**Background**

We supply add-ons to a large maker of classroom robots, which reopens our prices every year. It wants one for its small two-wheeled robot, "the rider": a six-legged walking frame, without motor or battery, that the rider sits in and drives with its own tyres. Pupils aged 8 and up build it from a kit and see how turning becomes walking.

**Goals**

- Walk forward, and turn when the rider steers, at 20 mm/s or more with its tyres running at 85 mm/s.
- Grip a smooth desk.
- Carry the 17 g rider, hold it upside down, and release it with one hand at 6 N or less.
- Survive a 10 N thumb pressing the rider home.
- Go together and come apart by hand, repeatedly, without tools or glue.
- Cost USD 2.50 or less per bagged kit.

**Constraints**

- 50,000 kits a year, shipped unassembled.
- With the legs in any position, fit a tray bay 100 mm long and 60 mm wide. Kit mass 25 g or less.
- Dry indoor use; toy safety to EN 71-1.
- Rider, with heights above its soles: round body 31.4 mm across, 32.6 mm over the wheel arches, domed top at 30 mm. Tyres 12 mm in diameter, 24.5 mm apart at mid-tread, axis 4 mm behind centre. The speaker slot in the nose has its lower edge at 8.7 mm. The charging port in the tail is 9 x 3 mm and 2 mm deep, lower edge at 20.2 mm. Its shell may not be altered.
- Keep its four proximity sensors clear: two at 30 degrees either side of the nose, two either side of the tail.
- The maker is a small plastics moulding shop. Its toolroom can take on eight new moulds, with at most two side slides each, and it has no assembly staff.

# The design

## What the rider can give, and what walking takes

The rider weighs 0.17 N, and with a 20 g kit the total is 0.36 N. If one crank of 5.8 mm lifts all of it, that takes 0.36 × 5.8 = 2.1 mN·m. Bearing friction under a pressed tyre adds 1.33 N × 0.3 × 2.3 mm = 0.9 mN·m. I design for 3 mN·m on each crank.

The other load case is the thumb: 10 N down on the rider.

## Choosing the layout

| Choice | Option | Result |
|---|---|---|
| Grip | Rider's weight alone on the wheel rims | 0.083 N × 0.5 × 17 mm = 0.7 mN·m a side: it slips |
| Grip | Tyres on rollers, geared to the cranks | Needs the same press, plus a roller and gears on each side |
| **Grip** | **Tyres sprung down onto the crank wheels** | **1.33 N × 0.5 × 17 mm = 11 mN·m** |
| Legs | A crank for every leg, joined by idlers | Ten gears in the kit, and the legs still need guiding |
| **Legs** | **One crank a side, with links to all three legs** | **Two wheels and six equal links** |
| Stacking | Each link in its own layer | A fourth layer makes it 61.2 mm wide: over the limit |
| **Stacking** | **Inner link, legs, two outer links sharing a layer** | **53.8 mm wide** |

## One crank, three legs

The front and rear legs rock on the frame, on pivots 62 mm apart. The middle leg rides on the crank pin, and a guide link from the front pivot keeps it upright. Two drive links run from the same crank pin to the tops of the end legs. All links are 37.5 mm between eyes, and all legs 21 mm from middle eye to top eye, so one leg mould and one link mould serve every place.

The end legs swing 39 degrees. At full outward lean, 22.7 degrees, a leg's top reaches 43.3 mm from the middle.

The crank wheels are 34 mm across. With an end leg at full lean and the frame level, the rim clears the floor by 3.0 mm. A 42 mm wheel on the same axis would touch it.

A tyre at 85 mm/s turns the crank at 85 / (π × 34) × 60 = 48 rpm. In half a turn the middle foot sweeps 21 mm and the end feet about 10 mm, so the feet scuff at every step. Tyre and wheel turn opposite ways, so the rider must run its tyres backward to walk nose first. I estimate 29 mm of travel a turn, or 23 mm/s.

The two sides are not tied together. That lets the rider steer by running its tyres at different speeds, but the user must set the cranks half a turn apart, and slip can upset that. So does steering, unless one crank gains whole turns on the other. How to reset them after a turn has to be worked out before release.

## Pressing the tyres down

The rider goes in nose first. Two lugs enter its speaker slot, and a springy latch behind it hooks into the charging port. The hook has a 22 degree ramp underneath. The port's edge holds the latch bent back, so the ramp keeps pushing the rider down and follows the tyres as they wear. I estimate 2.5 N on both tyres together. With the rider's weight that is 1.33 N each.

| Crank axis, each side | mN·m |
|---|---|
| Needed | 3 |
| Slip limit, latch as intended | 11 |
| Slip limit, port 0.4 mm low (press about 1.3 N) | 6 |

At the tyre, 3 mN·m becomes 3 / 17 × 6 = 1.1 mN·m. The brief gives no motor torque, so this must be tried with a low cell.

A level land of 0.5 mm at the hook's tip keeps a knock from camming it out. The tyres reach the rims through windows in the saddle floor.

## Joints that pupils can click and pull

Screws would need tools, so every pivot is a split pin with barbs. Linkage pins are 4.8 mm in 5.0 mm bores. The barbs stand out 0.4 mm and catch by 0.3 mm. Their 45 degree return faces let them pull out again.

Prong length settles the details. Strain is about 1.5 × 1.85 mm × 0.3 mm / lever²:

- Front pivots and crank pins, slots 7 mm deep: 2 %, which ABS takes once; repeated clicking may crack the prongs and must be tried on moulded pins.
- Top joints, slots 5.2 mm deep: 4 %. These become separate pins in acetal.
- Rear pivots, one eye long: 9 % if the slot ended at the shoulder. Here the upper half stays rigid, and the lower runs on into the cross tube as a tongue, under a slot 11.5 mm deep. The tongue alone gives way for both barbs, so its strain is still to be calculated.

Each wheel runs on a stepped axle. A sleeve lengthens its bearing, between recess and lead-in, from about 4.8 to 8.3 mm, which cuts the tilt from about 2.4 to 1.6 degrees when the middle foot pushes up outboard.

## A frame for the thumb

A double arch joins the two cross tubes and the wheel hub, and carries the saddle. It is shallowest at its crowns, 2.7 mm deep. The rider's axis lies 6.9 mm ahead of the frame's middle, so the front pivots take 10 × 37.9 / 62 = 6.1 N. At 16 mm from them the moment is 98 N·mm. On a section modulus of about 7 mm³ that is 14 MPa. The ends of the coring slots will raise it locally, still well below ABS's yield of about 40 MPa.

## Materials and moulds

There are 22 moulded pieces in a kit, or 1.1 million a year, so all are injection moulded. That takes six moulds.

| Piece | Count | Material | Process and what it asks |
|---|---|---|---|
| Frame | 1 | ABS | Injection moulded; parted through the tubes; two slides for side pockets and pin slots; tubes cored from below |
| Saddle | 1 | ABS | Injection moulded; no slide, as every catch is formed through a floor opening |
| Crank wheel | 2 | ABS | Injection moulded; two slides round the crank pin; tread drafted one way, so no parting line crosses it |
| Leg | 6 | ABS | Injection moulded; parted in the middle plane; foot lip stands clear of the shank, so no slide |
| Link | 6 | ABS | Injection moulded; parted in the middle plane |
| Snap pin | 6 | Acetal | Injection moulded; parted lengthwise; a slide in each end |
| Foot ring | 6 | Nitrile rubber | Bought O-ring, 3.5 x 2 mm |

Walls have 1 degree of draft in general and 0.6 on treads and core pins. Legs and links are I-sections, which saves mass and avoids thick lumps.

The foot ring is the only bought part. Its 3.9 mm stub stretches it by 11 %, so it grips and does not roll. There are no cables or hoses.

## Building and mending it

1. Stretch a ring over each foot. Click a snap pin into the top of each front drive link, middle leg and rear leg.
2. On one side, snap on the crank wheel, then the front drive link, front leg, middle leg and rear leg.
3. Close that side with the guide link and the rear drive link. These outer links hold the inner eyes captive.
4. Repeat on the other side and press the saddle onto the arch.
5. Set the cranks half a turn apart. Put the rider in nose first and press its tail until it clicks.

Any leg, link or snap pin replaces any other of its kind.

## Check against the brief

- **Speed, 20 mm/s:** to be tested; estimate 23. Steering, and walking on after a turn, also to be tested.
- **Desk grip:** to be tested, because of the scuffing.
- **Carry the rider, also upside down:** to be tested; about 2.5 N of press against 0.17 N of rider.
- **Release, 6 N:** to be tested; estimate 4.4 N at the tab.
- **Thumb, 10 N:** to be tested, as the load also passes through wheels, pivots and legs; the arch's crown sees 14 MPa before local peaks.
- **Hand assembly and repeated dismantling:** no tools or glue; pull-out force, wear and prong fatigue to be tested.
- **Tray, 100 x 60 mm:** met, 86.6 x 53.8 mm with the legs at their widest.
- **Mass, 25 g:** to be tested on the first mouldings; about 20 g from volumes.
- **Sensors:** two notches in front and a lowered rear wall; to be tested on a rider, as the brief gives no sensor heights.
- **EN 71-1:** to be tested; the saddle's rim and the faces of links and legs have edges rounded by 0.4 mm.
- **Moulds:** met, six against a limit of eight, each with no more than the two slides allowed.
- **Cost, USD 2.50:** not costed; prices for moulding, rings and bagging must be added up first. One leg and one link for all places, moulded pivots, a stock ring and assembly by the user serve it.

Weak spots that stay open:

- The latch's press depends on the port's height, from about 1.3 to 3.5 N over ±0.4 mm. The bent ABS also relaxes while a rider sits in it. Try real riders before cutting the mould, measure the press again after a long stay, and correct the hook's height to suit.
- The saddle clips may catch by only about 0.15 mm at the worst moulding scatter. Their 0.7 mm barbs must be deepened, or the scatter held tighter.
- The rear legs rock on their short pivots, by about 0.7 mm at the foot. Walking trials must show whether their bores need a closer fit.

design.py (build123d, millimetres) builds the pieces and their assembly, and ends with product, the parts list, where each made piece names the folder of its shop programs. Its other words: bodies: what moves as one, the first standing still; joins: how the copies of a body hold; joints: a tree, each at 0 in the pose drawn; flexible: thin and springy; loops: pins that close a linkage; order: each copy with the way it comes from, and how far; show: about six seconds of the product at work; limbs: a latch, tab or flap that bends as part of its piece; carries: the load of its use; yearly: how many are made in a year; spec: the ratings, loads, sizes and flows of such a product; tools: tool points with their payload; balances: it walks, flies, swims or balances.

FILE: design.py
"""Ozobot Crawler: a snap-together six-legged walking frame that a small two-wheeled robot, the rider, sits in and drives.

The rider's tyres turn two crank wheels by friction. Each crank pin carries a middle leg, which a guide link
keeps upright, and two drive links, which rock the front and the rear leg.
x runs along all axes, the front is -y, and the walker's left side is +x.
"""

import math

from build123d import *


DRAFT = 1  # degrees, on moulded walls
FINE_DRAFT = 0.6  # on treads, core pins and clips
SHUT_DRAFT = 3  # on openings where the mould's halves slide shut on each other
SHUT_OFF = 0.1  # by which they meet beyond the tip of the latch's hook
SLOPE, FINE_SLOPE, SHUT_SLOPE = (math.tan(math.radians(angle)) for angle in (DRAFT, FINE_DRAFT, SHUT_DRAFT))
EDGE = 0.4  # rounding of the edges that fingers touch
ROUND = 0.3  # of small edges and inside corners
LEAD = 0.3  # lead-in of pins and bores
PLAY = 0.2  # running clearance on a diameter

# Linkage
PIVOT_Y = 31  # crank axis to front and rear pivot
HUB_RISE = 0.8  # of the crank axis over them, so that the rims reach the rider's tyres
CRANK_R = 5.8
CRANK_ANGLE = 188  # both crank pins point forward
LINK_LENGTH = 37.5
LEG_TOP = 21  # middle eye to top eye
LEG_FOOT = 16.8  # middle eye to the centre of the foot ring

# Three layers a side: inner link, legs, outer links
THICK = 3.5
END_PLAY = 0.2  # for each eye on a pin: half of it at the shoulder and half under the barb
LAYER = THICK + END_PLAY
TUBE_X = 19.6  # half the length of a cross tube
INNER_X, LEG_X, OUTER_X = (TUBE_X + k * LAYER - LAYER / 2 for k in range(3))

# Snap pivots: all pins of the linkage have one diameter, so any leg or link clicks onto any of them
EYE_D = 8.4
PIN_D = 4.8
AXLE_D, AXLE_STEP = 3.8, 0.8  # of the crank wheels, and how much thicker at the root, where the sleeve runs
BARB = 0.4  # stands out of each prong and catches by 0.3; lead-in 29 degrees, return face 45, so that the kit pulls apart again
HEAD, HEAD_LAND, HEAD_LEAD, PIN_ROOT = 0.95, 0.1, 0.25, 0.2
RECESS = 0.75  # the head lies sunk in the eye, in a recess this much wider than the neck on each side
SLOT = 1.1
SLOT_DEPTH = 7  # in the front pivots and crank pins

# Links and legs are I-sections
BAR_WIDTH, BAR_GROOVE = 3.2, 1.1
FLANGE = 1
WEB = 1.2
BLEND = 0.8
WAIST = 3.6
ANKLE_Y, ANKLE_WIDTH = -12, 3.6
PIP_D, PIP_SUNK, LINK_PIP_X, LEG_PIP_Y = 1.2, 0.1, 4.6, 6.8  # the round pip in the groove of each link and the pocket of each leg

# Foot: a stock O-ring 3.5 x 2 on a stub, between the shank and a U-shaped lip
RING_BORE, RING_CORD, RING_Z = 3.5, 2, -0.85
STUB_D = 3.9  # stretches the ring by 11 %, so that it grips and does not roll
GROOVE = RING_CORD + 0.1
GROOVE_IN, GROOVE_OUT = RING_Z - GROOVE / 2, RING_Z + GROOVE / 2
SHANK_Y, SHANK_WIDTH, SHANK_Z, SHANK_EDGE = -9.3, 2.6, 2.6, 0.7
LIP_Y, LIP_WIDTH, LIP_THICK, HORN, HORN_ROOT = -16.6, 5, 1.2, 2.5, 1.1

# Snap pin of the top joints, which are too short for prongs of their own: a tube, split from both ends with the slots crossed
SNAP_PIN_LENGTH = THICK + LAYER
SNAP_PIN_CORE = 2.6
SNAP_PIN_SLOT = 5.2  # depth
COLLAR_D, COLLAR = 5.9, 2 * (HEAD - LEAD)  # lies in the recesses of both eyes

# Crank wheel
WHEEL_D, WHEEL_WIDTH = 34, 6
WHEEL_X = 12.25  # half the track of the rider's tyres
RIM, WHEEL_WEB, HOLE_ROUND = 1.1, 1.8, 0.2
HUB_D, SLEEVE = 7.2, 3.5  # the hub runs on inward as a sleeve, against the tilting moment of the middle foot
BOSS_D, BOSS_CORE_D = 7.4, 4.2  # under the crank pin
BOSS_Z = TUBE_X - LAYER - WHEEL_X
CRANK_LENGTH, CRANK_CORE, CRANK_SLOT_ANGLE = 3 * LAYER - END_PLAY / 2, 2.8, 65
SECTORS, SECTOR_START = 5, 8
SECTOR_HOLES = [(5.2, 12.7, 0), (4.4, 6.9, 0), (3.7, 13.4, 25), (3.7, 13.4, -25), (3.5, 9.3, 36)]  # diameter, radius, angle

# Frame, about the point midway between the front and the rear pivots
TUBE_D = 8
AXLE_X = WHEEL_X - WHEEL_WIDTH / 2 - SLEEVE - END_PLAY / 2  # shoulder behind each wheel
SEAT_D = 6.6  # flat part of each shoulder
PIN_CORE = 1.9
AXLE_CORE, AXLE_SLOT = 1.5, 6.2
# A rear pivot is one eye long, too short to spring. Its upper half is rigid; the lower runs on into the tube as a tongue, which is the keel set free
TONGUE, TONGUE_SLOT, TONGUE_DEPTH, TONGUE_FLARE = 2, 1.3, 11.5, 1.6  # its width, the slot over it, that slot's depth, and its widening into the prong
FRAME_TUBES = [(-PIVOT_Y, 0, TUBE_X), (0, HUB_RISE, AXLE_X), (PIVOT_Y, 0, TUBE_X)]  # y, z and shoulder of front tube, hub and rear tube
FRAME_PINS = [  # on each: length, diameter, length of the thicker root, core, and width, depth and angle of the slot
    (2 * LAYER - END_PLAY / 2, PIN_D, 0, PIN_CORE, SLOT, SLOT_DEPTH, 0),
    (SLEEVE + WHEEL_WIDTH + END_PLAY / 2, AXLE_D, SLEEVE, AXLE_CORE, SLOT, AXLE_SLOT, 90),  # upright, so both prongs bear the load on edge
    (LAYER - END_PLAY / 2, PIN_D, 0, PIN_CORE, TONGUE_SLOT, TONGUE_DEPTH, 0),
]
FRAME_WALL = 1.2
TUBE_RIB_X, TUBE_RIB, TUBE_COLLAR, TUBE_SKIRT = 9.7, 1.8, 2.9, -2.3
KEEL, TUBE_CORE_Y, TUBE_CORE_TOP, ROOT_CORE_TOP = 1, 2.4, 1.8, 2.8  # inside of the tubes
ARCH_WIDTH, ARCH_R, ARCH_Y = 9, 15, 19.5
COVE = 1.2  # blends the arch's sides into the cross tubes
ARCH_WEB = 1.4
OPENING_TOP, OPENING_R = 12.3, 10.5
CROWN_Y, CROWN = 15, 10  # middle and length of the stretch without side pockets
CROWN_SLOTS, CROWN_SLOT, CROWN_PITCH = 3, 1.3, 2.5  # core it from below; the ribs between them carry a thumb's press where the arch is shallowest
CATCH_Z = 8.5  # underside of the rib that the saddle snaps under
ARCH_FOOT = ARCH_WIDTH / 2 + CATCH_Z * SLOPE  # half the arch's width at the parting
PEG_Y, PEG_D, PEG_HEIGHT = -10, 2.3, 2  # locates the saddle and keys it front to back

# The rider, an Ozobot Evo, with which the saddle mates; heights are above the soles of its tyres
RIDER_D, RIDER_WIDTH, RIDER_HEIGHT = 31.4, 32.6, 30  # body, width over the wheel arches, top of its round dome; its base, 2 up, is 28.6 across
RIDER_PLAY, RIDER_KG = 0.3, 0.017
TYRE_D, TYRE_Y = 12, 4  # behind its centre
GRILLE_Z, PORT_Z = 8.7, 20.2  # lower edges of the speaker slot in its nose and of the charging port in its dome; the port is 9 x 3 and 2 deep
PORT_R = math.sqrt((RIDER_D / 2) ** 2 - (PORT_Z + RIDER_D / 2 - RIDER_HEIGHT) ** 2)  # of the port's lower edge, behind its centre

# Saddle, about the cup's axis on the underside of its floor
SADDLE_Y, SADDLE_GAP = -5.7, 1
CLIP_PLAY = 0.2  # the clips click in with this to spare, and the latch draws the saddle up against them
RIDER_Y = -1.2
# The rider's height is that under load: each wheel hangs on its axle, the tyre runs on the middle of the drafted tread, and the saddle hangs on its clips
TRACK_R = WHEEL_D / 2 - WHEEL_WIDTH / 2 * FINE_SLOPE
TYRE_RISE = math.sqrt((TRACK_R + TYRE_D / 2) ** 2 - (SADDLE_Y + RIDER_Y + TYRE_Y) ** 2)  # of the tyres' axis over the wheels' centre
RIDE_Z = HUB_RISE - PLAY / 2 + TYRE_RISE - TYRE_D / 2 - ARCH_R - SADDLE_GAP - CLIP_PLAY  # the soles; floor and step stay under skid and shell
WALL, FLOOR = 1.4, 1
CUP_R, CUP_TOP = 19.2, 17
BELLY_Z, BELLY_R = 9, 30  # the wall draws in below this height
SHOULDER_R, SHOULDER_Z, SHOULDER_ROUND = 17.9, 2, 2.1
BASE_R, BASE_TAPER = 15, 0.2
RIM_Z, RIM_SLOPE = 14.7, 4  # the rim falls toward the rear
GUIDE_X = RIDER_WIDTH / 2 + RIDER_PLAY  # half the clear width between the guide ribs and between the corners, at their foot
CORNER_X, CORNER_R = GUIDE_X + (CUP_TOP - SHOULDER_Z - FLOOR) * SLOPE + WALL, 3
BACK_Y, BACK_WALL, BACK_FLAT, BACK_ANGLE = 16.6, 1.9, 8.2, 32  # thick only under the latch, so the corners let the rider pass behind the lugs
NOTCH_ANGLE, NOTCH_WIDTH, NOTCH_DEPTH, NOTCH_R, NOTCH_ROUND = 30, 5.2, 5.7, 2.6, 2  # free the rider's front sensors
BACK_NOTCH_X, BACK_NOTCH_Z, BACK_NOTCH_R = 11.8, 8.5, 3  # frees its rear sensors
WINDOW = [(8.3, -4.3), (15.4, -4.3), (15.8, 0), (15.8, 9.3), (11.5, 12), (8.3, 12)]  # the tyre meets the rim; the inner edge stops a tilted wheel
VENT_WIDTH, VENT_Y, VENT_Z = 7.6, -16.9, 5.4  # the opening in the front wall, under the lugs
SILL_Y, SILL_Z = -16, 4.6  # closes it, but for the slit above and the way of the lugs' cores at each end
LUG_X, LUG_WIDTH, LUG_Y, LUG_TIP, LUG_HEIGHT = 3, 1.2, -15.7, 0.6, 1  # two lugs enter the speaker slot: the rider goes in nose first
LUG_Z = RIDE_Z + GRILLE_Z  # the slot's edge bears on them
STOP_Y = RIDER_Y - math.sqrt((RIDER_D / 2) ** 2 - (LUG_X - LUG_WIDTH / 2) ** 2)  # pads over the lugs meet the rider's nose
STOP_Z, STOP_LEAN = 14.8, 0.15  # they lean in, and so take the latch's push at their top, where it hardly lifts the tyres; the lean strips off the core
GUIDE_WIDTH, GUIDE_TOP, RAMP = 1.1, 8, 28  # ribs that centre the rider, and their lead-in in degrees
RAIL_X, RAIL, RAIL_DEPTH, RAIL_Y = 4.6, 1.2, 3.6, (-13.2, 1)  # straddle the arch
LEDGE_X, HEEL_WIDTH = 3.9, 7  # the saddle stands on the arch by a ledge in each rail and a heel
CLIP_WIDTH, CLIP_THICK, CLIP_SLOT, CLIP_GAP = 6, 1.1, 1.2, 0.15
CLIP_BARB, CLIP_NOSE = 0.7, 1.8  # deep enough to stay caught while the latch's pull spreads the clips; lead-in under 30 degrees
CLIP_Z = CATCH_Z - ARCH_R - SADDLE_GAP - CLIP_PLAY
LATCH_Y, LATCH_WIDTH, LATCH_THICK, LATCH_TOP, LATCH_ROUND = 14.9, 12, 1.5, 31, 5.3
LATCH_ROOT = 2  # blends its sides into the back wall
JOG_Z, JOG_TOP, JOG_RISE, JOG_ROUND = 17.3, 19.6, 0.7, 2
TAB_Y, TAB_THICK = 12.8, 1.8
# The latch is the drive's spring. The port's edge holds it bent back, so that the ramp under its hook presses the tyres on the rims and follows them as they wear
HOOK_WIDTH, HOOK_REACH = 5, 1.8
HOOK_LEAD, HOOK_RAMP, HOOK_LAND = 30, 22, 0.5  # degrees of lead-in and ramp; the level land at the tip holds the rider in a knock
HOOK_BITE = 0.7  # how far the free ramp lies below the port's edge, with all play taken up
HOOK_Y = TAB_Y - HOOK_REACH
HOOK_SLOPE = math.tan(math.radians(HOOK_RAMP))
HOOK_Z = RIDE_Z + PORT_Z - HOOK_BITE + (RIDER_Y + PORT_R - HOOK_Y - HOOK_LAND) * HOOK_SLOPE  # of the land
HOOK_RELIEF_WIDTH, HOOK_RELIEF, HOOK_RELIEF_LEAN = 8.2, 0.4, 15  # the hollow under the hook clears the rider's dome
LATCH_SWING = round(math.degrees(math.atan2(RIDER_Y + PORT_R + RIDER_PLAY - HOOK_Y, HOOK_Z - BACK_NOTCH_Z)), 1)  # until the hook stands clear of the port
LATCH_PRESS = 2.5  # newtons on both tyres together

FROM_BELOW = (Align.CENTER, Align.MIN)
FROM_ABOVE = (Align.CENTER, Align.MAX)
STANDING = (Align.CENTER, Align.CENTER, Align.MIN)


def polar(radius, angle):
    return Vector(radius, 0).rotate(Axis.Z, angle)


def corners(sketch):
    """The vertices at which a sketch's edges meet at an angle."""
    def ways(vertex):
        return [edge % end for edge in sketch.edges() for end in (0, 1) if (edge @ end - vertex.center()).length < 1e-4]

    return sketch.vertices().filter_by(lambda vertex: abs(Vector.dot(*ways(vertex))) < 0.99)


def pocket(outline, depth):
    """The room in a drafted pocket, or in several, from the mouth at z = 0 up to the rounded floor."""
    rooms = []
    for mouth in outline.faces():
        with BuildPart() as room:
            extrude(mouth, amount=depth, dir=(0, 0, 1))
            draft(room.faces().filter_by(Plane.XY, reverse=True), Plane.XY, DRAFT)
            fillet(room.edges().group_by(Axis.Z)[-1], ROUND)
        rooms.append(room.part)
    return Part() + rooms


def split_pin(length, d=PIN_D, journal=0):
    """A pivot pin along z, with a thicker journal at its root if it is an axle, and a barb toward +y and -y.

    Along x the head is no wider than the neck, so it passes the bore once the prongs close.
    """
    r, neck = d / 2, length - HEAD
    root = r + AXLE_STEP / 2 if journal else r
    step = [(root, journal - LEAD), (root - LEAD, journal), (r, journal)] if journal else []
    with BuildPart() as head:
        with BuildSketch(Plane.XZ):
            Polygon((0, neck - BARB), (r - 2 * BARB, neck - BARB), (r, neck + BARB), (r, neck + BARB + HEAD_LAND), (r - HEAD_LEAD, length), (0, length), align=None)
        revolve(axis=Axis.Z)
    with BuildPart() as pin:
        with BuildSketch(Plane.XZ):
            with BuildLine():
                RadiusArc((root + PIN_ROOT, 0), (root, PIN_ROOT), PIN_ROOT)
                Polyline((root, PIN_ROOT), *step, (r, neck + BARB), (0, neck + BARB), (0, 0), (root + PIN_ROOT, 0))
            make_face()
        revolve(axis=Axis.Z)
        with Locations((0, BARB), (0, -BARB)):
            add(head.part)
    return pin.part


def pin_core(d, depth):
    """The hollow in a split pin whose tip is at z = 0."""
    with BuildPart() as core:
        with BuildSketch():
            Circle(d / 2)
        extrude(amount=-depth, taper=FINE_DRAFT)
    return core.part


def pin_hollow(core_d, core_depth, slot_depth, slot_width=SLOT):
    """That hollow with the slot between the prongs, which is rounded at its bottom."""
    with BuildPart() as hollow:
        with BuildSketch(Plane.YZ) as slot:
            with Locations((0, -slot_depth / 2)):
                Trapezoid(slot_width, slot_depth, 90 - FINE_DRAFT, rotation=180)
            fillet(slot.vertices().group_by(Axis.Y)[0], ROUND)
        extrude(amount=SEAT_D / 2, both=True)
        add(pin_core(core_d, core_depth))
    return hollow.part


def eye_bore(d=PIN_D, thick=THICK, recesses=1):
    """The bore of an eye about z = 0, for a pin of diameter d. Recesses for a pin's head lie at +z, then at -z; a mouth without one has a lead-in."""
    r, face = (d + PLAY) / 2, thick / 2
    recess = [(r, face - HEAD), (r + LEAD, face - HEAD + LEAD), (d / 2 + RECESS - HEAD * SLOPE, face - HEAD + LEAD), (d / 2 + RECESS, face)]
    upper, lower = (recess if recesses > k else [(r, face - LEAD), (r + LEAD, face)] for k in (0, 1))
    with BuildPart() as bore:
        with BuildSketch(Plane.XZ):
            Polygon((0, -face), *((x, -z) for x, z in reversed(lower)), *upper, (0, face), align=None)
        revolve(axis=Axis.Z)
    return bore.part


def i_section(outline, pockets):
    """A flat moulding about z = 0: drafted both ways, its edges rounded, pocketed from both faces down to the web."""
    with BuildPart() as bar:
        extrude(outline, amount=THICK / 2, dir=(0, 0, 1), taper=DRAFT)
        fillet(bar.edges().group_by(Axis.Z)[-1], EDGE)
        add(pocket(pockets, (THICK - WEB) / 2).mirror(Plane.XY.offset(THICK / 4)), mode=Mode.SUBTRACT)
        mirror(about=Plane.XY)
    return bar.part


def pip():
    """A round pip on the web of an I-section, up to just under its face."""
    with BuildPart() as stud:
        with BuildSketch():
            Circle(PIP_D / 2)
        extrude(amount=THICK / 2 - PIP_SUNK, taper=DRAFT)
    return stud.part


def make_link():
    """Drive link and guide link, along x from one eye. Both eyes are recessed on both faces, so it fits in every place and any way round."""
    eyes = (0, 0), (LINK_LENGTH, 0)
    with BuildSketch() as outline:
        with Locations(*eyes):
            Circle(EYE_D / 2)
        Rectangle(LINK_LENGTH, BAR_WIDTH, align=(Align.MIN, Align.CENTER))
        fillet(corners(outline), BLEND)
    with BuildSketch() as groove:
        with Locations((LINK_LENGTH / 2, 0)):
            RectangleRounded(LINK_LENGTH - EYE_D, BAR_GROOVE, EDGE)
    with BuildPart() as bar:
        add(i_section(outline.sketch, groove.sketch))
        with Locations((LINK_PIP_X, 0)):
            add(pip())
        with Locations(*eyes):
            add(eye_bore(recesses=2), mode=Mode.SUBTRACT)
    return bar.part


def leg_outline(inset=0):
    """Two eyes, a hollow waist between them, and a straight taper down to the ankle."""
    r, half = EYE_D / 2, WAIST / 2
    waist_r = ((LEG_TOP / 2) ** 2 + half**2 - r**2) / (2 * (r - half))
    rise = math.degrees(math.atan2(LEG_TOP / 2, waist_r + half))
    ankle = Vector(ANKLE_WIDTH / 2, ANKLE_Y)
    fall = math.degrees(math.atan2(ankle.Y, ankle.X) + math.acos(r / ankle.length))
    top, r, ankle = Vector(0, LEG_TOP), r - inset, ankle - polar(inset, fall)
    with BuildSketch() as outline:
        with BuildLine():
            Line(ankle, polar(r, fall))
            ThreePointArc(polar(r, fall), (r, 0), polar(r, rise))
            ThreePointArc(polar(r, rise), (half - inset, LEG_TOP / 2), top + polar(r, -rise))
            mirror(about=Plane.YZ)
            ThreePointArc(top + polar(r, -rise), top + (0, r), top + polar(r, 180 + rise))
            Line((-ankle.X, ankle.Y), ankle)
        make_face()
    return outline.sketch


def make_leg():
    """A leg along y about its middle eye, its outer face at +z. It serves in all six places; the middle eye has one recess only, which leaves it a long bearing."""
    with BuildSketch() as outline:
        add(leg_outline())
        fillet(corners(outline), BLEND)
    with BuildSketch() as pockets:
        add(leg_outline(FLANGE))
        with Locations((0, 0), (0, LEG_TOP)):
            Circle(EYE_D / 2, mode=Mode.SUBTRACT)
        with Locations((0, SHANK_Y + FLANGE / 2)):
            Rectangle(EYE_D, LEG_FOOT, align=FROM_ABOVE, mode=Mode.SUBTRACT)
        fillet(corners(pockets), EDGE)
    with BuildPart() as foot:
        # Shank, down the outer side
        with BuildSketch(Plane.XY.offset(GROOVE_OUT)):
            with Locations((0, -LEG_FOOT)):
                RectangleRounded(SHANK_WIDTH, LEG_FOOT + SHANK_Y, FLANGE, align=FROM_BELOW)
                Circle(STUB_D / 2)
        extrude(amount=SHANK_Z - GROOVE_OUT, taper=DRAFT)
        fillet(foot.edges().group_by(Axis.Z)[-1], SHANK_EDGE)
        # Lip: its horns stand clear of the shank, so the mould needs no slide
        with BuildSketch(Plane.XY.offset(GROOVE_IN)) as lip:
            with Locations((0, LIP_Y)):
                Circle(LIP_WIDTH / 2)
                Rectangle(LIP_WIDTH, HORN, align=FROM_BELOW)
            with Locations((0, LIP_Y + HORN_ROOT)):
                Rectangle(SHANK_WIDTH, HORN, align=FROM_BELOW, mode=Mode.SUBTRACT)
            fillet(corners(lip), EDGE)
        extrude(amount=-LIP_THICK, taper=DRAFT)
        fillet(foot.edges().group_by(Axis.Z)[0], ROUND)
        # Stub, through the ring
        with Locations((0, -LEG_FOOT, RING_Z)):
            Cylinder(STUB_D / 2, GROOVE)
    with BuildPart() as lever:
        add(i_section(outline.sketch, pockets.sketch))
        add(foot.part)
        with Locations((0, LEG_PIP_Y)):
            add(pip())
        add(eye_bore(), mode=Mode.SUBTRACT)
        with Locations((0, LEG_TOP)):
            add(eye_bore(recesses=2), mode=Mode.SUBTRACT)
    return lever.part


SNAP_PIN_ENDS = [Plane((0, 0, 0), x_dir=(1, way, 0), z_dir=(0, 0, way)) for way in (1, -1)]


def make_snap_pin():
    half = SNAP_PIN_LENGTH / 2
    with BuildPart() as pin:
        Cylinder(COLLAR_D / 2, COLLAR)
        with Locations(*(end.offset(COLLAR / 2) for end in SNAP_PIN_ENDS)):
            add(split_pin(half - COLLAR / 2))
        with Locations(*(end.offset(half) for end in SNAP_PIN_ENDS)):
            add(pin_hollow(SNAP_PIN_CORE, half, SNAP_PIN_SLOT), mode=Mode.SUBTRACT)
    return pin.part


def wheel_holes():
    """Diameter and centre of the holes in the web; those that would meet the crank boss are left out."""
    holes = [(d, polar(radius, SECTOR_START + angle + k * 360 / SECTORS)) for k in range(SECTORS) for d, radius, angle in SECTOR_HOLES]
    return [(d, at) for d, at in holes if (at - (CRANK_R, 0)).length > (d + BOSS_D) / 2]


CRANK_SEAT = Plane((CRANK_R, 0, BOSS_Z), x_dir=polar(1, CRANK_SLOT_ANGLE), z_dir=(0, 0, 1))


def crank_hollow():
    return Pos(Z=CRANK_LENGTH) * pin_hollow(CRANK_CORE, CRANK_LENGTH + RIM, SLOT_DEPTH)


def make_crank_wheel():
    r, face, web = WHEEL_D / 2, WHEEL_WIDTH / 2, WHEEL_WEB / 2
    lean, back = (face - web) * SLOPE, -face - SLEEVE
    dish = [(HUB_D / 2 + lean, web), (r - RIM - lean, web), (r - RIM, face)]
    with BuildPart() as wheel:
        # Hub, web and rim; the tread is drafted from its outer edge, so no parting line crosses it
        with BuildSketch(Plane.XZ) as section:
            tread = [(r - WHEEL_WIDTH * FINE_SLOPE, -face), (r, face)]
            Polygon((0, back), (HUB_D / 2 - SLEEVE * SLOPE, back), *((x, -z) for x, z in dish), *tread, *reversed(dish), (HUB_D / 2, face), (0, face), align=None)
            fillet(section.vertices().filter_by(lambda v: v.X > 0), ROUND)
        revolve(axis=Axis.Z)
        with BuildSketch(Plane.XY.offset(-web)):
            for d, at in wheel_holes():
                with Locations(at):
                    Circle(d / 2)
        extrude(amount=WHEEL_WEB, taper=DRAFT, mode=Mode.SUBTRACT)
        fillet(wheel.edges(Select.LAST).filter_by(GeomType.CIRCLE), HOLE_ROUND)
        # Crank boss, cored from the inner side
        with BuildSketch(Plane.XZ.shift_origin((CRANK_R, 0, 0))) as boss:
            root, foot = BOSS_D / 2, BOSS_D / 2 + ROUND
            Polygon((0, -face), (root - lean, -face), (root, -web), (foot, -web), (foot, web), (root, web), (root - (BOSS_Z - web) * SLOPE, BOSS_Z), (0, BOSS_Z), align=None)
            fillet([boss.vertices().sort_by_distance((root, z))[0] for z in (web, -web)], ROUND)
        revolve(axis=Axis((CRANK_R, 0, 0), (0, 0, 1)))
        with BuildSketch(mode=Mode.PRIVATE) as core:
            Circle(BOSS_CORE_D / 2)
        with Locations((CRANK_R, 0, -face)):
            add(pocket(core.sketch, face + BOSS_Z - RIM), mode=Mode.SUBTRACT)
        # Crank pin
        with Locations(CRANK_SEAT):
            add(split_pin(CRANK_LENGTH))
            add(crank_hollow(), mode=Mode.SUBTRACT)
        # Bearing bore: wider in the sleeve, and with its recess carried up through the boss
        add(eye_bore(AXLE_D, WHEEL_WIDTH), mode=Mode.SUBTRACT)
        with BuildSketch(Plane.XZ):
            bore = (AXLE_D + AXLE_STEP + PLAY) / 2
            Polygon((0, back), (bore + LEAD, back), (bore + SLEEVE * FINE_SLOPE, back + LEAD), (bore, -face), (0, bore - face), align=None)
        revolve(axis=Axis.Z, mode=Mode.SUBTRACT)
        with BuildSketch(Plane.XY.offset(face)):
            Circle(AXLE_D / 2 + RECESS)
        extrude(amount=BOSS_Z - face, mode=Mode.SUBTRACT)
    return wheel.part


def arch_openings(grow=0):
    """The two openings between the cross tubes and the middle pier, as seen along x."""
    near, far, top = TUBE_D / 2 - grow, PIVOT_Y - TUBE_D / 2 + grow, OPENING_TOP + grow
    with BuildSketch() as openings:
        Polygon((near - HUB_RISE * SHUT_SLOPE, 0), (far, 0), (far - top * SHUT_SLOPE, top), (near + (top - HUB_RISE) * SHUT_SLOPE, top), align=None)
        fillet(openings.vertices().group_by(Axis.Y)[-1], OPENING_R + grow)
        mirror(about=Plane.YZ)
    return openings.sketch


def arch_outline(inset=0):
    """The double arch as seen along x. Its back runs down into each cross tube on a tangent."""
    run = math.degrees(math.acos((ARCH_R - TUBE_D / 2) / (PIVOT_Y - ARCH_Y)))
    with BuildSketch() as outline:
        Polygon((ARCH_Y, 0), (PIVOT_Y, 0), polar(TUBE_D / 2 - inset, run) + (PIVOT_Y, 0), polar(ARCH_R - inset, run) + (ARCH_Y, 0), align=None)
        mirror(about=Plane.YZ)
        SlotCenterToCenter(2 * ARCH_Y, 2 * (ARCH_R - inset))
        Rectangle(4 * PIVOT_Y, ARCH_R, align=FROM_ABOVE, mode=Mode.SUBTRACT)
        Rectangle(TUBE_D, HUB_RISE, align=FROM_BELOW, mode=Mode.SUBTRACT)
        add(arch_openings(inset), mode=Mode.SUBTRACT)
    return outline.sketch


def arch_pockets():
    """The pockets in each side of the arch; the rib across the pier is the saddle's catch."""
    with BuildSketch() as pockets:
        add(arch_outline(FRAME_WALL))
        with Locations(*(tube[:2] for tube in FRAME_TUBES)):
            Circle(TUBE_D / 2 + FRAME_WALL, mode=Mode.SUBTRACT)
        with Locations((0, CATCH_Z)):
            Rectangle(PIVOT_Y, FRAME_WALL, align=FROM_BELOW, mode=Mode.SUBTRACT)
        with GridLocations(2 * CROWN_Y, 0, 2, 1):
            Rectangle(CROWN, ARCH_R, align=FROM_BELOW, mode=Mode.SUBTRACT)
        fillet(corners(pockets), EDGE)
    return pockets.sketch


def across(y, z, x, side):
    """The plane across the frame at x on one side, facing outward; its own x lies level."""
    return Plane((side * x, y, z), x_dir=(0, side, 0), z_dir=(side, 0, 0))


def side_pockets(side):
    return across(0, 0, -ARCH_FOOT, -side) * pocket(arch_pockets(), ARCH_FOOT - ARCH_WEB / 2)


def arch_blends():
    """The coves between the arch's sides and the cross tubes."""
    r, half = TUBE_D / 2, ARCH_WIDTH / 2
    with BuildPart() as coves:
        with BuildSketch(Plane((0, PIVOT_Y, 0), x_dir=(1, 0, 0), z_dir=(0, 1, 0))):
            with BuildLine():
                RadiusArc((half + COVE, r), (half, r + COVE), COVE)
                Polyline((half, r + COVE), (half - EDGE, r + 3 * COVE), (half - EDGE, r - COVE), (half + COVE, r - COVE), (half + COVE, r))
            make_face()
            mirror(about=Plane.YZ)
        revolve(axis=Axis((0, PIVOT_Y, 0), (1, 0, 0)))
        mirror(about=Plane.XZ)
        extrude(Plane.YZ * arch_outline(), amount=ARCH_WIDTH, both=True, mode=Mode.INTERSECT)
    return coves.part


def frame_hollow(length, core, slot, depth):
    """The hollow in a pin of the frame whose root is at z = 0. A slot that runs on into the tube is only as broad there as the tongue needs."""
    with BuildPart() as hollow:
        with Locations((0, 0, length)):
            add(pin_hollow(core, length, depth, slot))
        if depth > length:
            with BuildSketch(Plane.XZ.shift_origin((0, 0, -ROUND))):
                Rectangle(TUBE_D, TUBE_D, align=FROM_BELOW)
                Trapezoid(TONGUE + 2 * EDGE, depth, 90 - FINE_DRAFT, rotation=180, align=FROM_BELOW)
            extrude(amount=TUBE_D, both=True, mode=Mode.INTERSECT)
    return hollow.part


def frame_pins(side):
    """The seat of each of the frame's pins on one side, with the pin and the hollow in it."""
    return [(across(y, z, shoulder, side).location * Rot(Z=angle), split_pin(length, d, journal), frame_hollow(length, core, slot, depth))
            for (y, z, shoulder), (length, d, journal, core, slot, depth, angle) in zip(FRAME_TUBES, FRAME_PINS)]


def tongue_slits():
    """The slits that free the rear pivots' tongues from the tube's collars, from below up to the parting."""
    start, neck, tip, wide = TUBE_X - TUBE_COLLAR - FRAME_WALL, TUBE_X - ROUND, TUBE_X - ROUND + TONGUE_FLARE, TONGUE / 2 + TONGUE_FLARE
    with BuildPart() as slits:
        with BuildSketch(Plane((0, PIVOT_Y, -TUBE_D / 2))):
            Polygon((start, TONGUE / 2), (neck, TONGUE / 2), (tip, wide), (tip, wide + ROUND), (TUBE_X, wide + ROUND), (neck, TUBE_CORE_Y), (start, TUBE_CORE_Y), align=None)
        extrude(amount=TUBE_D / 2, taper=DRAFT)
        mirror(about=Plane.XZ.offset(-PIVOT_Y))
        mirror(about=Plane.YZ)
    return slits.part


def make_frame():
    bay, rib, end, root = TUBE_RIB_X - TUBE_RIB / 2, TUBE_RIB_X + TUBE_RIB / 2, TUBE_X - TUBE_COLLAR, ARCH_WIDTH / 2 - FRAME_WALL
    with BuildPart() as frame:
        # Double arch: its sides drafted, its upper edges rounded
        extrude(Plane.YZ * arch_outline(), amount=ARCH_WIDTH, both=True)
        for side in (1, -1):
            split(bisect_by=Plane((side * ARCH_FOOT, 0, 0), z_dir=(side, 0, SLOPE)), keep=Keep.BOTTOM)
        fillet(frame.faces().sort_by(Axis.Z)[-1].edges().filter_by(Axis.Y), EDGE)
        # Cross tubes and hub
        for y, z, shoulder in FRAME_TUBES:
            with BuildSketch(Plane((0, y, z), x_dir=(1, 0, 0), z_dir=(0, 1, 0))) as tube:
                face = [(shoulder, 0), (shoulder, SEAT_D / 2), (shoulder - (TUBE_D - SEAT_D) / 2 * SHUT_SLOPE, TUBE_D / 2)]
                Polygon(*face, *((-x, r) for x, r in reversed(face)), align=None)
                fillet(tube.vertices().group_by(Axis.Y)[-1], ROUND)
            revolve(axis=Axis((0, y, z), (1, 0, 0)))
        add(arch_blends())
        # The arch is pocketed from both sides down to its web
        for side in (1, -1):
            add(side_pockets(side), mode=Mode.SUBTRACT)
        # Pivots and axles
        for seat, pin, hollow in frame_pins(1) + frame_pins(-1):
            add(seat * pin)
            add(seat * hollow, mode=Mode.SUBTRACT)
        add(tongue_slits(), mode=Mode.SUBTRACT)
        # The tubes are cored from below, on both sides of a keel and between cross ribs, and deeper under the arch
        for y, z, shoulder in FRAME_TUBES:
            bays = [(-end, -rib), (-bay, bay), (rib, end)] if y else [(FRAME_WALL - shoulder, shoulder - FRAME_WALL)]
            for spans, half_width, top in ((bays, TUBE_CORE_Y, TUBE_CORE_TOP), (bays, TUBE_D / 2, TUBE_SKIRT), ([(-root, root)], TUBE_CORE_Y, ROOT_CORE_TOP)):
                with BuildSketch(Plane((0, y, z - TUBE_D / 2))):
                    for start, stop in spans:
                        with Locations(((start + stop) / 2, 0)):
                            Rectangle(stop - start, 2 * half_width)
                            Rectangle(stop - start, TONGUE if y > 0 and start + stop else KEEL, mode=Mode.SUBTRACT)
                extrude(amount=TUBE_D / 2 + top, taper=DRAFT, mode=Mode.SUBTRACT)
        # So are the crowns, between ribs that run along the arch
        with BuildSketch(mode=Mode.PRIVATE) as crown:
            with GridLocations(CROWN_PITCH, 0, CROWN_SLOTS, 1):
                SlotOverall(CROWN - 2 * FRAME_WALL, CROWN_SLOT, rotation=90)
        with Locations((0, CROWN_Y, CATCH_Z), (0, -CROWN_Y, CATCH_Z)):
            add(pocket(crown.sketch, ARCH_R - FRAME_WALL - CATCH_Z), mode=Mode.SUBTRACT)
        # Peg for the saddle
        with Locations((0, PEG_Y, ARCH_R)):
            Cone(PEG_D / 2, PEG_D / 2 - PEG_HEIGHT * SLOPE, PEG_HEIGHT, align=STANDING)
        chamfer(frame.faces().sort_by(Axis.Z)[-1].edges(), LEAD)
    return frame.part


def cup(wall=0):
    """The saddle's outer body or, with a wall, the room inside it: round in front, with two corners and a flat back."""
    floor, back, r = FLOOR * wall / WALL, BACK_WALL * wall / WALL, CUP_R - wall
    shoulder, belly = (SHOULDER_R - floor, SHOULDER_Z + floor), (r - (CUP_TOP - BELLY_Z) * SLOPE, BELLY_Z)
    backs = [(Vector(side * BACK_FLAT, BACK_Y, BACK_NOTCH_Z), polar(1, 90 - side * BACK_ANGLE), wall if side else back) for side in (-1, 1, 0)]
    backs = [Plane(at - outward * thick, z_dir=outward - (0, 0, SLOPE)) for at, outward, thick in backs]
    with BuildPart() as arches:
        with BuildSketch(Plane.XY.offset(CUP_TOP)):
            Rectangle(2 * (CORNER_X - wall), CUP_R + WALL, align=FROM_BELOW)
        extrude(amount=SHOULDER_Z + floor - CUP_TOP, taper=DRAFT)
        for face in backs:
            split(bisect_by=face, keep=Keep.BOTTOM)
        fillet([arches.edges().sort_by_distance((side * CUP_R, BACK_Y, BELLY_Z))[0] for side in (1, -1)], CORNER_R - wall)
        if not wall:
            fillet(arches.edges().group_by(Axis.Z)[0].filter_by(Axis.Y), WALL)
    with BuildPart() as body:
        with BuildSketch(Plane.XZ) as section:
            Polygon((0, floor), (BASE_R - floor - BASE_TAPER, floor), (BASE_R - floor, SHOULDER_Z + floor), shoulder, belly, (r, CUP_TOP), (0, CUP_TOP), align=None)
            fillet(section.vertices().sort_by_distance(belly)[0], BELLY_R)
            fillet(section.vertices().sort_by_distance(shoulder)[0], SHOULDER_ROUND - wall)
        revolve(axis=Axis.Z)
        for face in backs:
            split(bisect_by=face, keep=Keep.BOTTOM)
        add(arches.part)
    return body.part


def above_rim(lower=0):
    """All that lies above the saddle's sloping rim and in the notches for the rider's sensors."""
    reach = 4 * CUP_R
    with BuildPart() as front:
        with Locations((0, 0, -lower)):
            Box(2 * reach, 2 * reach, reach, align=STANDING)
        half, flare, depth = NOTCH_WIDTH / 2 + lower, NOTCH_DEPTH * (SHUT_SLOPE + FINE_SLOPE), NOTCH_DEPTH + lower
        side = [(half, -depth), (half + flare, -lower), (half + 2 * NOTCH_ROUND, -lower), (half + 2 * NOTCH_ROUND, NOTCH_DEPTH)]
        for angle in (-90 - NOTCH_ANGLE, -90 + NOTCH_ANGLE):
            with BuildSketch(Plane(polar(BASE_R, angle), x_dir=polar(1, angle + 90), z_dir=polar(1, angle))) as notch:
                Polygon(*side, *((-x, z) for x, z in reversed(side)), align=None)
                fillet(notch.vertices().group_by(Axis.Y)[1].filter_by(lambda v: abs(v.X) < half + NOTCH_ROUND), NOTCH_ROUND - lower)
                fillet(notch.vertices().group_by(Axis.Y)[0], NOTCH_R + lower)
            extrude(amount=reach - BASE_R)
    with BuildPart() as room:
        with Locations(Location((0, 0, RIM_Z), (-RIM_SLOPE, 0, 0))):
            add(front.part)
        with BuildSketch(Plane.XZ.offset(-CUP_R / 2)) as notch:
            half, bottom = BACK_NOTCH_X + lower, BACK_NOTCH_Z - lower
            Polygon((-half, bottom), (half, bottom), (half + CUP_TOP * SHUT_SLOPE, bottom + CUP_TOP), (-half - CUP_TOP * SHUT_SLOPE, bottom + CUP_TOP), align=None)
            fillet(notch.vertices().group_by(Axis.Y)[0], BACK_NOTCH_R + lower)
        extrude(amount=CUP_R - reach)
    return room.part


def back_face(z):
    """y of the back wall's outer face."""
    return BACK_Y - (BACK_NOTCH_Z - z) * SLOPE


def latch_front(z):
    """y of the latch's inner face below its jog: it leans forward."""
    return LATCH_Y - (z - BACK_NOTCH_Z) * SLOPE


def latch_face(low, high):
    """The latch's inner face as seen along x, from the height high down to low. It steps back under the tab, round the rider's shoulder."""
    return [(TAB_Y + (high - JOG_TOP) * SLOPE, high), (TAB_Y, JOG_TOP), (latch_front(JOG_Z), JOG_Z), (latch_front(low), low)]


def latch():
    """The springy tongue on the back wall, with its thumb tab."""
    sunk, over, lean = BACK_NOTCH_Z - WALL, LATCH_TOP + WALL, (LATCH_TOP - JOG_TOP) * SLOPE
    back = [*((latch_front(z) + LATCH_THICK, z) for z in (sunk, JOG_Z + JOG_RISE)), (TAB_Y + TAB_THICK, JOG_TOP + JOG_RISE)]
    front = latch_face(sunk, over)
    with BuildPart() as tongue:
        with BuildSketch(Plane.YZ) as profile:
            Polygon(*back, (TAB_Y + TAB_THICK - lean, over), *front, align=None)
            fillet([profile.vertices().sort_by_distance(corner)[0] for corner in back[1:] + front[1:3]], JOG_ROUND)
        extrude(amount=LATCH_WIDTH, both=True)
        with BuildSketch(Plane.XZ) as outline:
            with Locations((0, sunk)):
                Trapezoid(LATCH_WIDTH, LATCH_TOP - sunk, 90 - FINE_DRAFT, align=FROM_BELOW)
                Rectangle(2 * BACK_FLAT, WALL - ROUND, align=FROM_BELOW)
            fillet(outline.vertices().group_by(Axis.Y)[-1], LATCH_ROUND)
            fillet(outline.vertices().group_by(Axis.Y)[1].filter_by(lambda v: abs(v.X) < LATCH_WIDTH / 2), LATCH_ROOT)
        extrude(amount=CUP_R, both=True, mode=Mode.INTERSECT)
        fillet(tongue.faces().sort_by(Axis.Z)[-1].edges().filter_by(Axis.X), EDGE)
    return tongue.part


def hook():
    """It enters the charging port: lead-in above, land and ramp below."""
    knee, heel, tip = HOOK_Y + HOOK_LAND, TAB_Y + TAB_THICK / 2, HOOK_Z + ROUND
    top = tip + (heel - HOOK_Y) / math.tan(math.radians(HOOK_LEAD))
    with BuildPart() as barb:
        with BuildSketch(Plane.YZ):
            Polygon((HOOK_Y, HOOK_Z), (knee, HOOK_Z), (heel, HOOK_Z - (heel - knee) * HOOK_SLOPE), (heel, top), (HOOK_Y, tip), align=None)
        extrude(amount=HOOK_WIDTH / 2, both=True)
    return barb.part


def under_catches():
    """The rooms under the latch's jog and hook and under the front lugs. They open through the floor, so the mould needs no slide."""
    low, back = CLIP_Z, TAB_Y + HOOK_RELIEF
    face = latch_face(low, HOOK_Z)

    def front(z):
        return HOOK_Y - SHUT_OFF - (HOOK_Z - z) * SHUT_SLOPE

    with BuildPart() as rooms:
        with BuildSketch(Plane.YZ) as profile:
            Polygon((front(low), low), *reversed(face), (front(HOOK_Z), HOOK_Z), align=None)
            fillet([profile.vertices().sort_by_distance(corner)[0] for corner in face[1:3]], JOG_ROUND)
        extrude(amount=LATCH_WIDTH, both=True)
        with BuildSketch(Plane.XZ):
            with Locations((0, low)):
                Trapezoid(LATCH_WIDTH + 2 * (LATCH_TOP - low) * SLOPE, LATCH_TOP, 90 - DRAFT, align=FROM_BELOW)
        extrude(amount=CUP_R, both=True, mode=Mode.INTERSECT)
        with BuildSketch(Plane.YZ):
            lean = (HOOK_Z - JOG_Z) * math.tan(math.radians(HOOK_RELIEF_LEAN))
            Polygon((HOOK_Y, JOG_Z), (back + lean, JOG_Z), (back, HOOK_Z), (HOOK_Y, HOOK_Z), align=None)
        extrude(amount=HOOK_RELIEF_WIDTH / 2, both=True)
        with BuildSketch(Plane.XY.offset(VENT_Z)):
            with Locations((0, VENT_Y)):
                Rectangle(VENT_WIDTH, CUP_R / 4, align=FROM_ABOVE)
        extrude(amount=-VENT_Z, taper=-DRAFT)
        with BuildSketch(Plane.XY.offset(LUG_Z)):
            with Locations((LUG_X, VENT_Y), (-LUG_X, VENT_Y)):
                Rectangle(LUG_WIDTH + ROUND, LUG_Y + ROUND - VENT_Y, align=FROM_BELOW)
        extrude(amount=-LUG_Z, taper=-DRAFT)
    return rooms.part


def clip_face():
    """Three points on a clip's inner face: at the floor's top, at the barb's square ledge, and at its tip."""
    x = ARCH_WIDTH / 2 + CLIP_GAP
    return [(x + (FLOOR - CLIP_Z) * FINE_SLOPE, FLOOR), (x, CLIP_Z), (ARCH_WIDTH / 2 - CLIP_BARB, CLIP_Z)]


def clip_taper():
    """A clip as seen along x, drafted toward its tip."""
    depth = FLOOR - CLIP_Z + CLIP_NOSE
    with BuildSketch() as outline:
        with Locations((-SADDLE_Y, FLOOR - depth / 2)):
            Trapezoid(CLIP_WIDTH, depth, 90 - DRAFT, rotation=180)
    return Plane.YZ * outline.sketch


def clips():
    """Two springy arms under the floor, whose barbs snap under the catch in the frame's pier. They are spread through the floor's openings."""
    root, knee, tip = clip_face()
    end, back = CLIP_Z - CLIP_NOSE, knee[0] + CLIP_THICK
    with BuildPart() as arms:
        with BuildSketch(Plane.XZ):
            Polygon(root, knee, tip, (tip[0], CLIP_Z - ROUND), (knee[0], end), (back - CLIP_GAP, end), (back, CLIP_Z), (root[0] + CLIP_THICK, FLOOR), align=None)
        extrude(amount=CUP_R, both=True)
        extrude(clip_taper(), amount=CUP_R, both=True, mode=Mode.INTERSECT)
        mirror(about=Plane.YZ)
    return arms.part


def over_barbs():
    """The rooms over the clips' barbs, which open through the floor."""
    root, knee, _ = clip_face()
    inner = knee[0] - CLIP_SLOT
    with BuildPart() as rooms:
        with BuildSketch(Plane.XZ):
            Polygon(root, (inner - (FLOOR - CLIP_Z) * SHUT_SLOPE, FLOOR), (inner, CLIP_Z), knee, align=None)
        extrude(amount=CUP_R, both=True)
        extrude(clip_taper(), amount=CUP_R, both=True, mode=Mode.INTERSECT)
        mirror(about=Plane.YZ)
    return rooms.part


def locators():
    """What locates the rider inside the cup: a guide rib on each side, two lugs with their pads in front, and the sill between them."""
    step = SHOULDER_Z + FLOOR / 2
    with BuildPart() as ribs:
        with BuildSketch(Plane.XY.offset(step)):
            with Locations((GUIDE_X, RIDER_Y)):
                Rectangle(CUP_R - GUIDE_X, GUIDE_WIDTH, align=(Align.MIN, Align.CENTER))
        extrude(amount=RIM_Z - step, taper=FINE_DRAFT)
        split(bisect_by=Plane((GUIDE_X, 0, GUIDE_TOP), z_dir=Vector(-1, 0, 0).rotate(Axis.Y, RAMP)), keep=Keep.BOTTOM)
        with BuildSketch(Plane.YZ.offset(LUG_X)):
            pad = [(STOP_Y - STOP_LEAN, LUG_Z + LUG_HEIGHT), (STOP_Y, STOP_Z), (-CUP_R, CUP_TOP)]
            Polygon((-CUP_R, VENT_Z), (LUG_Y, VENT_Z), (LUG_Y, LUG_Z + LUG_TIP), *pad, align=None)
        extrude(amount=LUG_WIDTH / 2, both=True)
        mirror(about=Plane.YZ)
        with BuildSketch(Plane.XY.offset(step)):
            with Locations((0, SILL_Y)):
                Rectangle(2 * LUG_X, SILL_Y - VENT_Y + ROUND, align=FROM_ABOVE)
        extrude(amount=SILL_Z - step, taper=DRAFT)
        add(cup(WALL / 2), mode=Mode.INTERSECT)
        add(above_rim(EDGE + ROUND / 2), mode=Mode.SUBTRACT)
    return ribs.part


def make_saddle():
    with BuildPart() as saddle:
        # Cup, with its rim cut and rounded
        add(cup())
        add(cup(WALL), mode=Mode.SUBTRACT)
        skin, cut = saddle.part.shell(), above_rim()
        add(cut, mode=Mode.SUBTRACT)
        fillet(saddle.edges().filter_by(lambda edge: cut.distance_to(edge @ 0.5) + skin.distance_to(edge @ 0.5) < 1e-3), EDGE)
        add(latch())
        add(locators())
        add(clips())
        # Rails with their ledges, and the heel under the latch
        for inner, depth in ((RAIL_X, RAIL_DEPTH), (LEDGE_X, SADDLE_GAP)):
            with BuildSketch():
                with Locations((inner, RAIL_Y[0])):
                    Rectangle(RAIL_X + RAIL - inner, RAIL_Y[1] - RAIL_Y[0], align=Align.MIN)
                mirror(about=Plane.YZ)
            extrude(amount=-depth, taper=DRAFT)
        with BuildSketch(Plane.YZ):
            low, high = -SADDLE_GAP, SHOULDER_Z
            Polygon((latch_front(low), low), (back_face(low), low), (back_face(high), high), (latch_front(high), high), align=None)
        extrude(amount=HEEL_WIDTH / 2, both=True)
        # Openings in the floor: under the catches, over the barbs, for the tyres and for the frame's peg
        add(under_catches(), mode=Mode.SUBTRACT)
        add(over_barbs(), mode=Mode.SUBTRACT)
        with BuildSketch():
            Polygon(*WINDOW, align=None)
            mirror(about=Plane.YZ)
            with Locations((0, PEG_Y - SADDLE_Y)):
                Circle((PEG_D + PLAY) / 2)
        extrude(amount=SHOULDER_Z + FLOOR, taper=DRAFT, mode=Mode.SUBTRACT)
        add(hook())
    return saddle.part


def make_foot_ring():
    with BuildPart() as ring:
        Torus((RING_BORE + RING_CORD) / 2, RING_CORD / 2)
    return ring.part


def top_joint(low, far):
    """Where a leg that stands on the pin low meets a link that comes from the pin far."""
    span = far - low
    along = (span.length**2 + LEG_TOP**2 - LINK_LENGTH**2) / (2 * span.length)
    return low + span.normalized() * along + Vector(0, -span.Z, span.Y).normalized() * math.copysign(math.sqrt(LEG_TOP**2 - along**2), span.Y)


def stance(crank_angle):
    """Middle and top joint of the front, the middle and the rear leg, in the frame's coordinates."""
    front, hub, rear = (Vector(0, y, z) for y, z, _ in FRAME_TUBES)
    crank = hub + Vector(0, CRANK_R, 0).rotate(Axis.X, crank_angle)
    return [(low, top_joint(low, far)) for low, far in ((front, crank), (crank, front), (rear, crank))]


def placed(at, x, toward, facing):
    """A piece at a joint centre in the layer x, with its own x pointing toward and its own z facing +x or -x."""
    return Plane(at + (x, 0, 0), x_dir=toward, z_dir=(facing, 0, 0)).location

FRAME_AT = Vector(0, 0, RING_BORE / 2 + RING_CORD - min((low - (top - low) * (LEG_FOOT / LEG_TOP)).Z for low, top in stance(CRANK_ANGLE)))
HUB = FRAME_AT + (0, 0, HUB_RISE)
(FRONT, FRONT_TOP), (CRANK, MIDDLE_TOP), (REAR, REAR_TOP) = LEGS = [(low + FRAME_AT, top + FRAME_AT) for low, top in stance(CRANK_ANGLE)]
LINKS = [(CRANK, FRONT_TOP, INNER_X), (FRONT, MIDDLE_TOP, OUTER_X), (CRANK, REAR_TOP, OUTER_X)]  # from, to, layer
SADDLE_AT = FRAME_AT + (0, SADDLE_Y, ARCH_R + SADDLE_GAP)
SIDES = {"left": 1, "right": -1}
PIN_TURNS = {1: (-85, -80, -35), -1: (30, 0, 0)}

WHEEL_PLACES = [placed(HUB, side * WHEEL_X, CRANK - HUB, side) for side in SIDES.values()]
LEG_PLACES = [[placed(low, side * LEG_X, (top - low).cross(Vector(side, 0, 0)), side) for low, top in LEGS] for side in SIDES.values()]
LINK_PLACES = [[placed(start, side * x, end - start, side) for start, end, x in LINKS] for side in SIDES.values()]
PIN_PLACES = [[placed(at, side * (x + LEG_X) / 2, Vector(0, 1, 0).rotate(Axis.X, turn), side) for (_, at, x), turn in zip(LINKS, PIN_TURNS[side])] for side in SIDES.values()]

if __name__ == "__main__":
    wheel, leg, link, pin, ring = make_crank_wheel(), make_leg(), make_link(), make_snap_pin(), make_foot_ring()
    assembly = Compound(children=[
        Location(FRAME_AT) * make_frame(),  # Frame-1
        Location(SADDLE_AT) * make_saddle(),  # Saddle-1
        *[place * wheel for place in WHEEL_PLACES],  # Crank wheel
        *[place * leg for places in LEG_PLACES for place in places],  # Leg
        *[place * link for places in LINK_PLACES for place in places],  # Link
        *[place * pin for places in PIN_PLACES for place in places],  # Snap pin
        *[place * Pos(0, -LEG_FOOT, RING_Z) * ring for places in LEG_PLACES for place in places],  # Foot ring
    ])


def swing(arm):
    angles = [math.degrees(math.atan2(way.Z, way.Y)) for way in (arm(stance(CRANK_ANGLE + turn)) for turn in range(360))]
    return [math.floor(min(angles) - angles[0]), math.ceil(max(angles) - angles[0])]


def hinge(name, on, at, **more):
    return {"name": name, "type": "hinge", "on": on, "moves": name, "at": at, "axis": [1, 0, 0], **more}


FRONT_SWING, REAR_SWING, GUIDE_SWING = swing(lambda legs: legs[0][1] - legs[0][0]), swing(lambda legs: legs[2][1] - legs[2][0]), swing(lambda legs: legs[1][1] - legs[0][0])
bodies, joints, loops = {"frame": ["Frame-1", "Saddle-1"]}, [], []
joins, order = [["Saddle-1", "Frame-1", "snap"]], [{"put": ["Frame-1"]}]
for n, (name, side) in enumerate(SIDES.items()):
    outward = Vector(side, 0, 0)
    crank, front_leg_body, middle_leg_body, rear_leg_body, front_link, guide_link, rear_link = (
        f"{name} {member}" for member in ("crank", "front leg", "middle leg", "rear leg", "front link", "guide link", "rear link"))
    legs, links, pins, rings = ([f"{piece}-{len(LEGS) * n + k + 1}" for k in range(len(LEGS))] for piece in ("Leg", "Link", "Snap pin", "Foot ring"))
    # A snap pin catches and turns freely in both its bores; it is listed as joined to the inner one, into which it is clicked first
    bodies |= {
        crank: [f"Crank wheel-{n + 1}"],
        front_link: [links[0], pins[0]],
        front_leg_body: [legs[0], rings[0]],
        middle_leg_body: [legs[1], rings[1], pins[1]],
        rear_leg_body: [legs[2], rings[2], pins[2]],
        guide_link: [links[1]],
        rear_link: [links[2]],
    }
    # The outermost eye on each pin stays behind the barbs; the inner ones click over the same barbs first, and lie captive under it
    joins += [[bodies[eye][0], bodies[carrier][0], "snap"] for eye, carrier in ((crank, "frame"), (guide_link, "frame"), (rear_leg_body, "frame"), (rear_link, crank))]
    joins += [[copy, bodies[holder][0], "snap"] for copy, holder in zip(pins, (front_link, middle_leg_body, rear_leg_body))]
    joints += [
        hinge(crank, "frame", HUB + outward * WHEEL_X, holds_by="load", lifted=True),
        # The rocking members have no stops: their ranges end where the crank turns them back
        hinge(front_leg_body, "frame", FRONT + outward * LEG_X, range=FRONT_SWING),
        hinge(middle_leg_body, crank, CRANK + outward * LEG_X),
        hinge(rear_leg_body, "frame", REAR + outward * LEG_X, range=REAR_SWING),
        hinge(front_link, crank, CRANK + outward * INNER_X),
        hinge(guide_link, "frame", FRONT + outward * OUTER_X, range=GUIDE_SWING),
        hinge(rear_link, crank, CRANK + outward * OUTER_X),
    ]
    pairs = ((front_link, front_leg_body), (guide_link, middle_leg_body), (rear_link, rear_leg_body))
    loops += [{"between": pair, "at": top + outward * (x + LEG_X) / 2, "axis": [1, 0, 0]} for pair, (_, top, x) in zip(pairs, LINKS)]
    prepared = (front_link, front_leg_body, middle_leg_body, rear_leg_body)
    for body in prepared:
        first, *fitted = bodies[body]
        order.append({"group": body, "steps": [{"put": [first]}, *({"put": [copy], "from": -outward if copy in rings else outward, "travel": 6} for copy in fitted)]})
    order += [{"put": [copy], "from": outward, "travel": 20} for copy in (*bodies[crank], *(f"@{body}" for body in prepared), *bodies[guide_link], *bodies[rear_link])]
order.append({"put": ["Saddle-1"], "from": [0, 0, 1], "travel": 15})

BLUE = "#00c6e8 plastic"

# The kit is sold without motors, boards, cells or cables, so it has no drives: they are all in the rider.
# Tyres of 12 on rims of 34 give 2.8 to 1; 85 mm/s at the tyre is 48 turns a minute at the crank, and at 29 mm a turn it walks 23 mm/s.
# The friction stage reverses the turn, so the rider runs its tyres backward to walk nose first.
# The port's edge bends the latch back by 0.9, at 2 N/mm. With friction of 0.35 on the ramp that puts 2.5 N on the tyres, and 1.3 to 3.5 N with the port 0.4 low or high.
# The hook lies 1.4 deep in the port, and 4.4 N on the tab free the rider.
product = {
    "name": "Ozobot Crawler",
    "yearly": 50000,
    "pieces": {
        "Frame": {"folder": "frame", "material": "ABS", "finish": BLUE},
        "Saddle": {"folder": "saddle", "material": "ABS", "finish": BLUE},
        "Crank wheel": {"folder": "crank_wheel", "material": "ABS", "finish": BLUE},
        "Leg": {"folder": "leg", "material": "ABS", "finish": BLUE},
        "Link": {"folder": "link", "material": "ABS", "finish": BLUE},
        "Snap pin": {"folder": "snap_pin", "material": "acetal (POM)", "finish": BLUE, "flexible": True},  # only its prongs spring
        "Foot ring": {"bought": f"ORING {RING_BORE}x{RING_CORD}", "material": "rubber NBR", "finish": "black rubber"},
    },
    "bodies": bodies,
    "joins": joins,
    "joints": joints,
    "loops": loops,
    "order": order,
    "limbs": [{  # the latch bends along its length rather than about one line
        "name": "latch", "of": "Saddle-1", "axis": [-1, 0, 0], "range": [0, LATCH_SWING],
        "at": SADDLE_AT + (0, LATCH_Y + LATCH_THICK / 2, BACK_NOTCH_Z),
        "box": [[-(LATCH_WIDTH + LATCH_ROOT) / 2, HOOK_Y - EDGE, BACK_NOTCH_Z + EDGE], [(LATCH_WIDTH + LATCH_ROOT) / 2, BACK_Y + EDGE, LATCH_TOP + EDGE]],
    }],
    "tools": [{"on": "Saddle-1", "at": SADDLE_AT + (0, RIDER_Y, RIM_Z), "payload_kg": RIDER_KG}],
    "carries": [{"on": ["Crank wheel-1", "Crank wheel-2"], "newtons": round(RIDER_KG * 9.81 + LATCH_PRESS, 1)}],
    "balances": True,  # it walks, and also stands by itself
    "show": [
        {"move": {"latch": LATCH_SWING}, "seconds": 0.3},  # the latch gives way for the rider
        {"move": {"latch": 0, "left crank": 180}, "seconds": 0.8},  # the sides go half a turn apart
        {"move": {"left crank": 900, "right crank": 720}, "seconds": 3.4, "steady": True},  # it walks forward on alternating tripods
        {"move": {"left crank": 1080, "right crank": 360}, "seconds": 1.5, "steady": True},  # and turns to the right
    ],
    "spec": {
        "size": [78.7, None, 68.5],
        "grams": 20,
        "loads": [{"on": "Saddle-1", "newtons": 10, "way": [0, 0, -1], "at": SADDLE_AT + (0, RIDER_Y, FLOOR)}],  # a thumb presses the rider in
    },
}
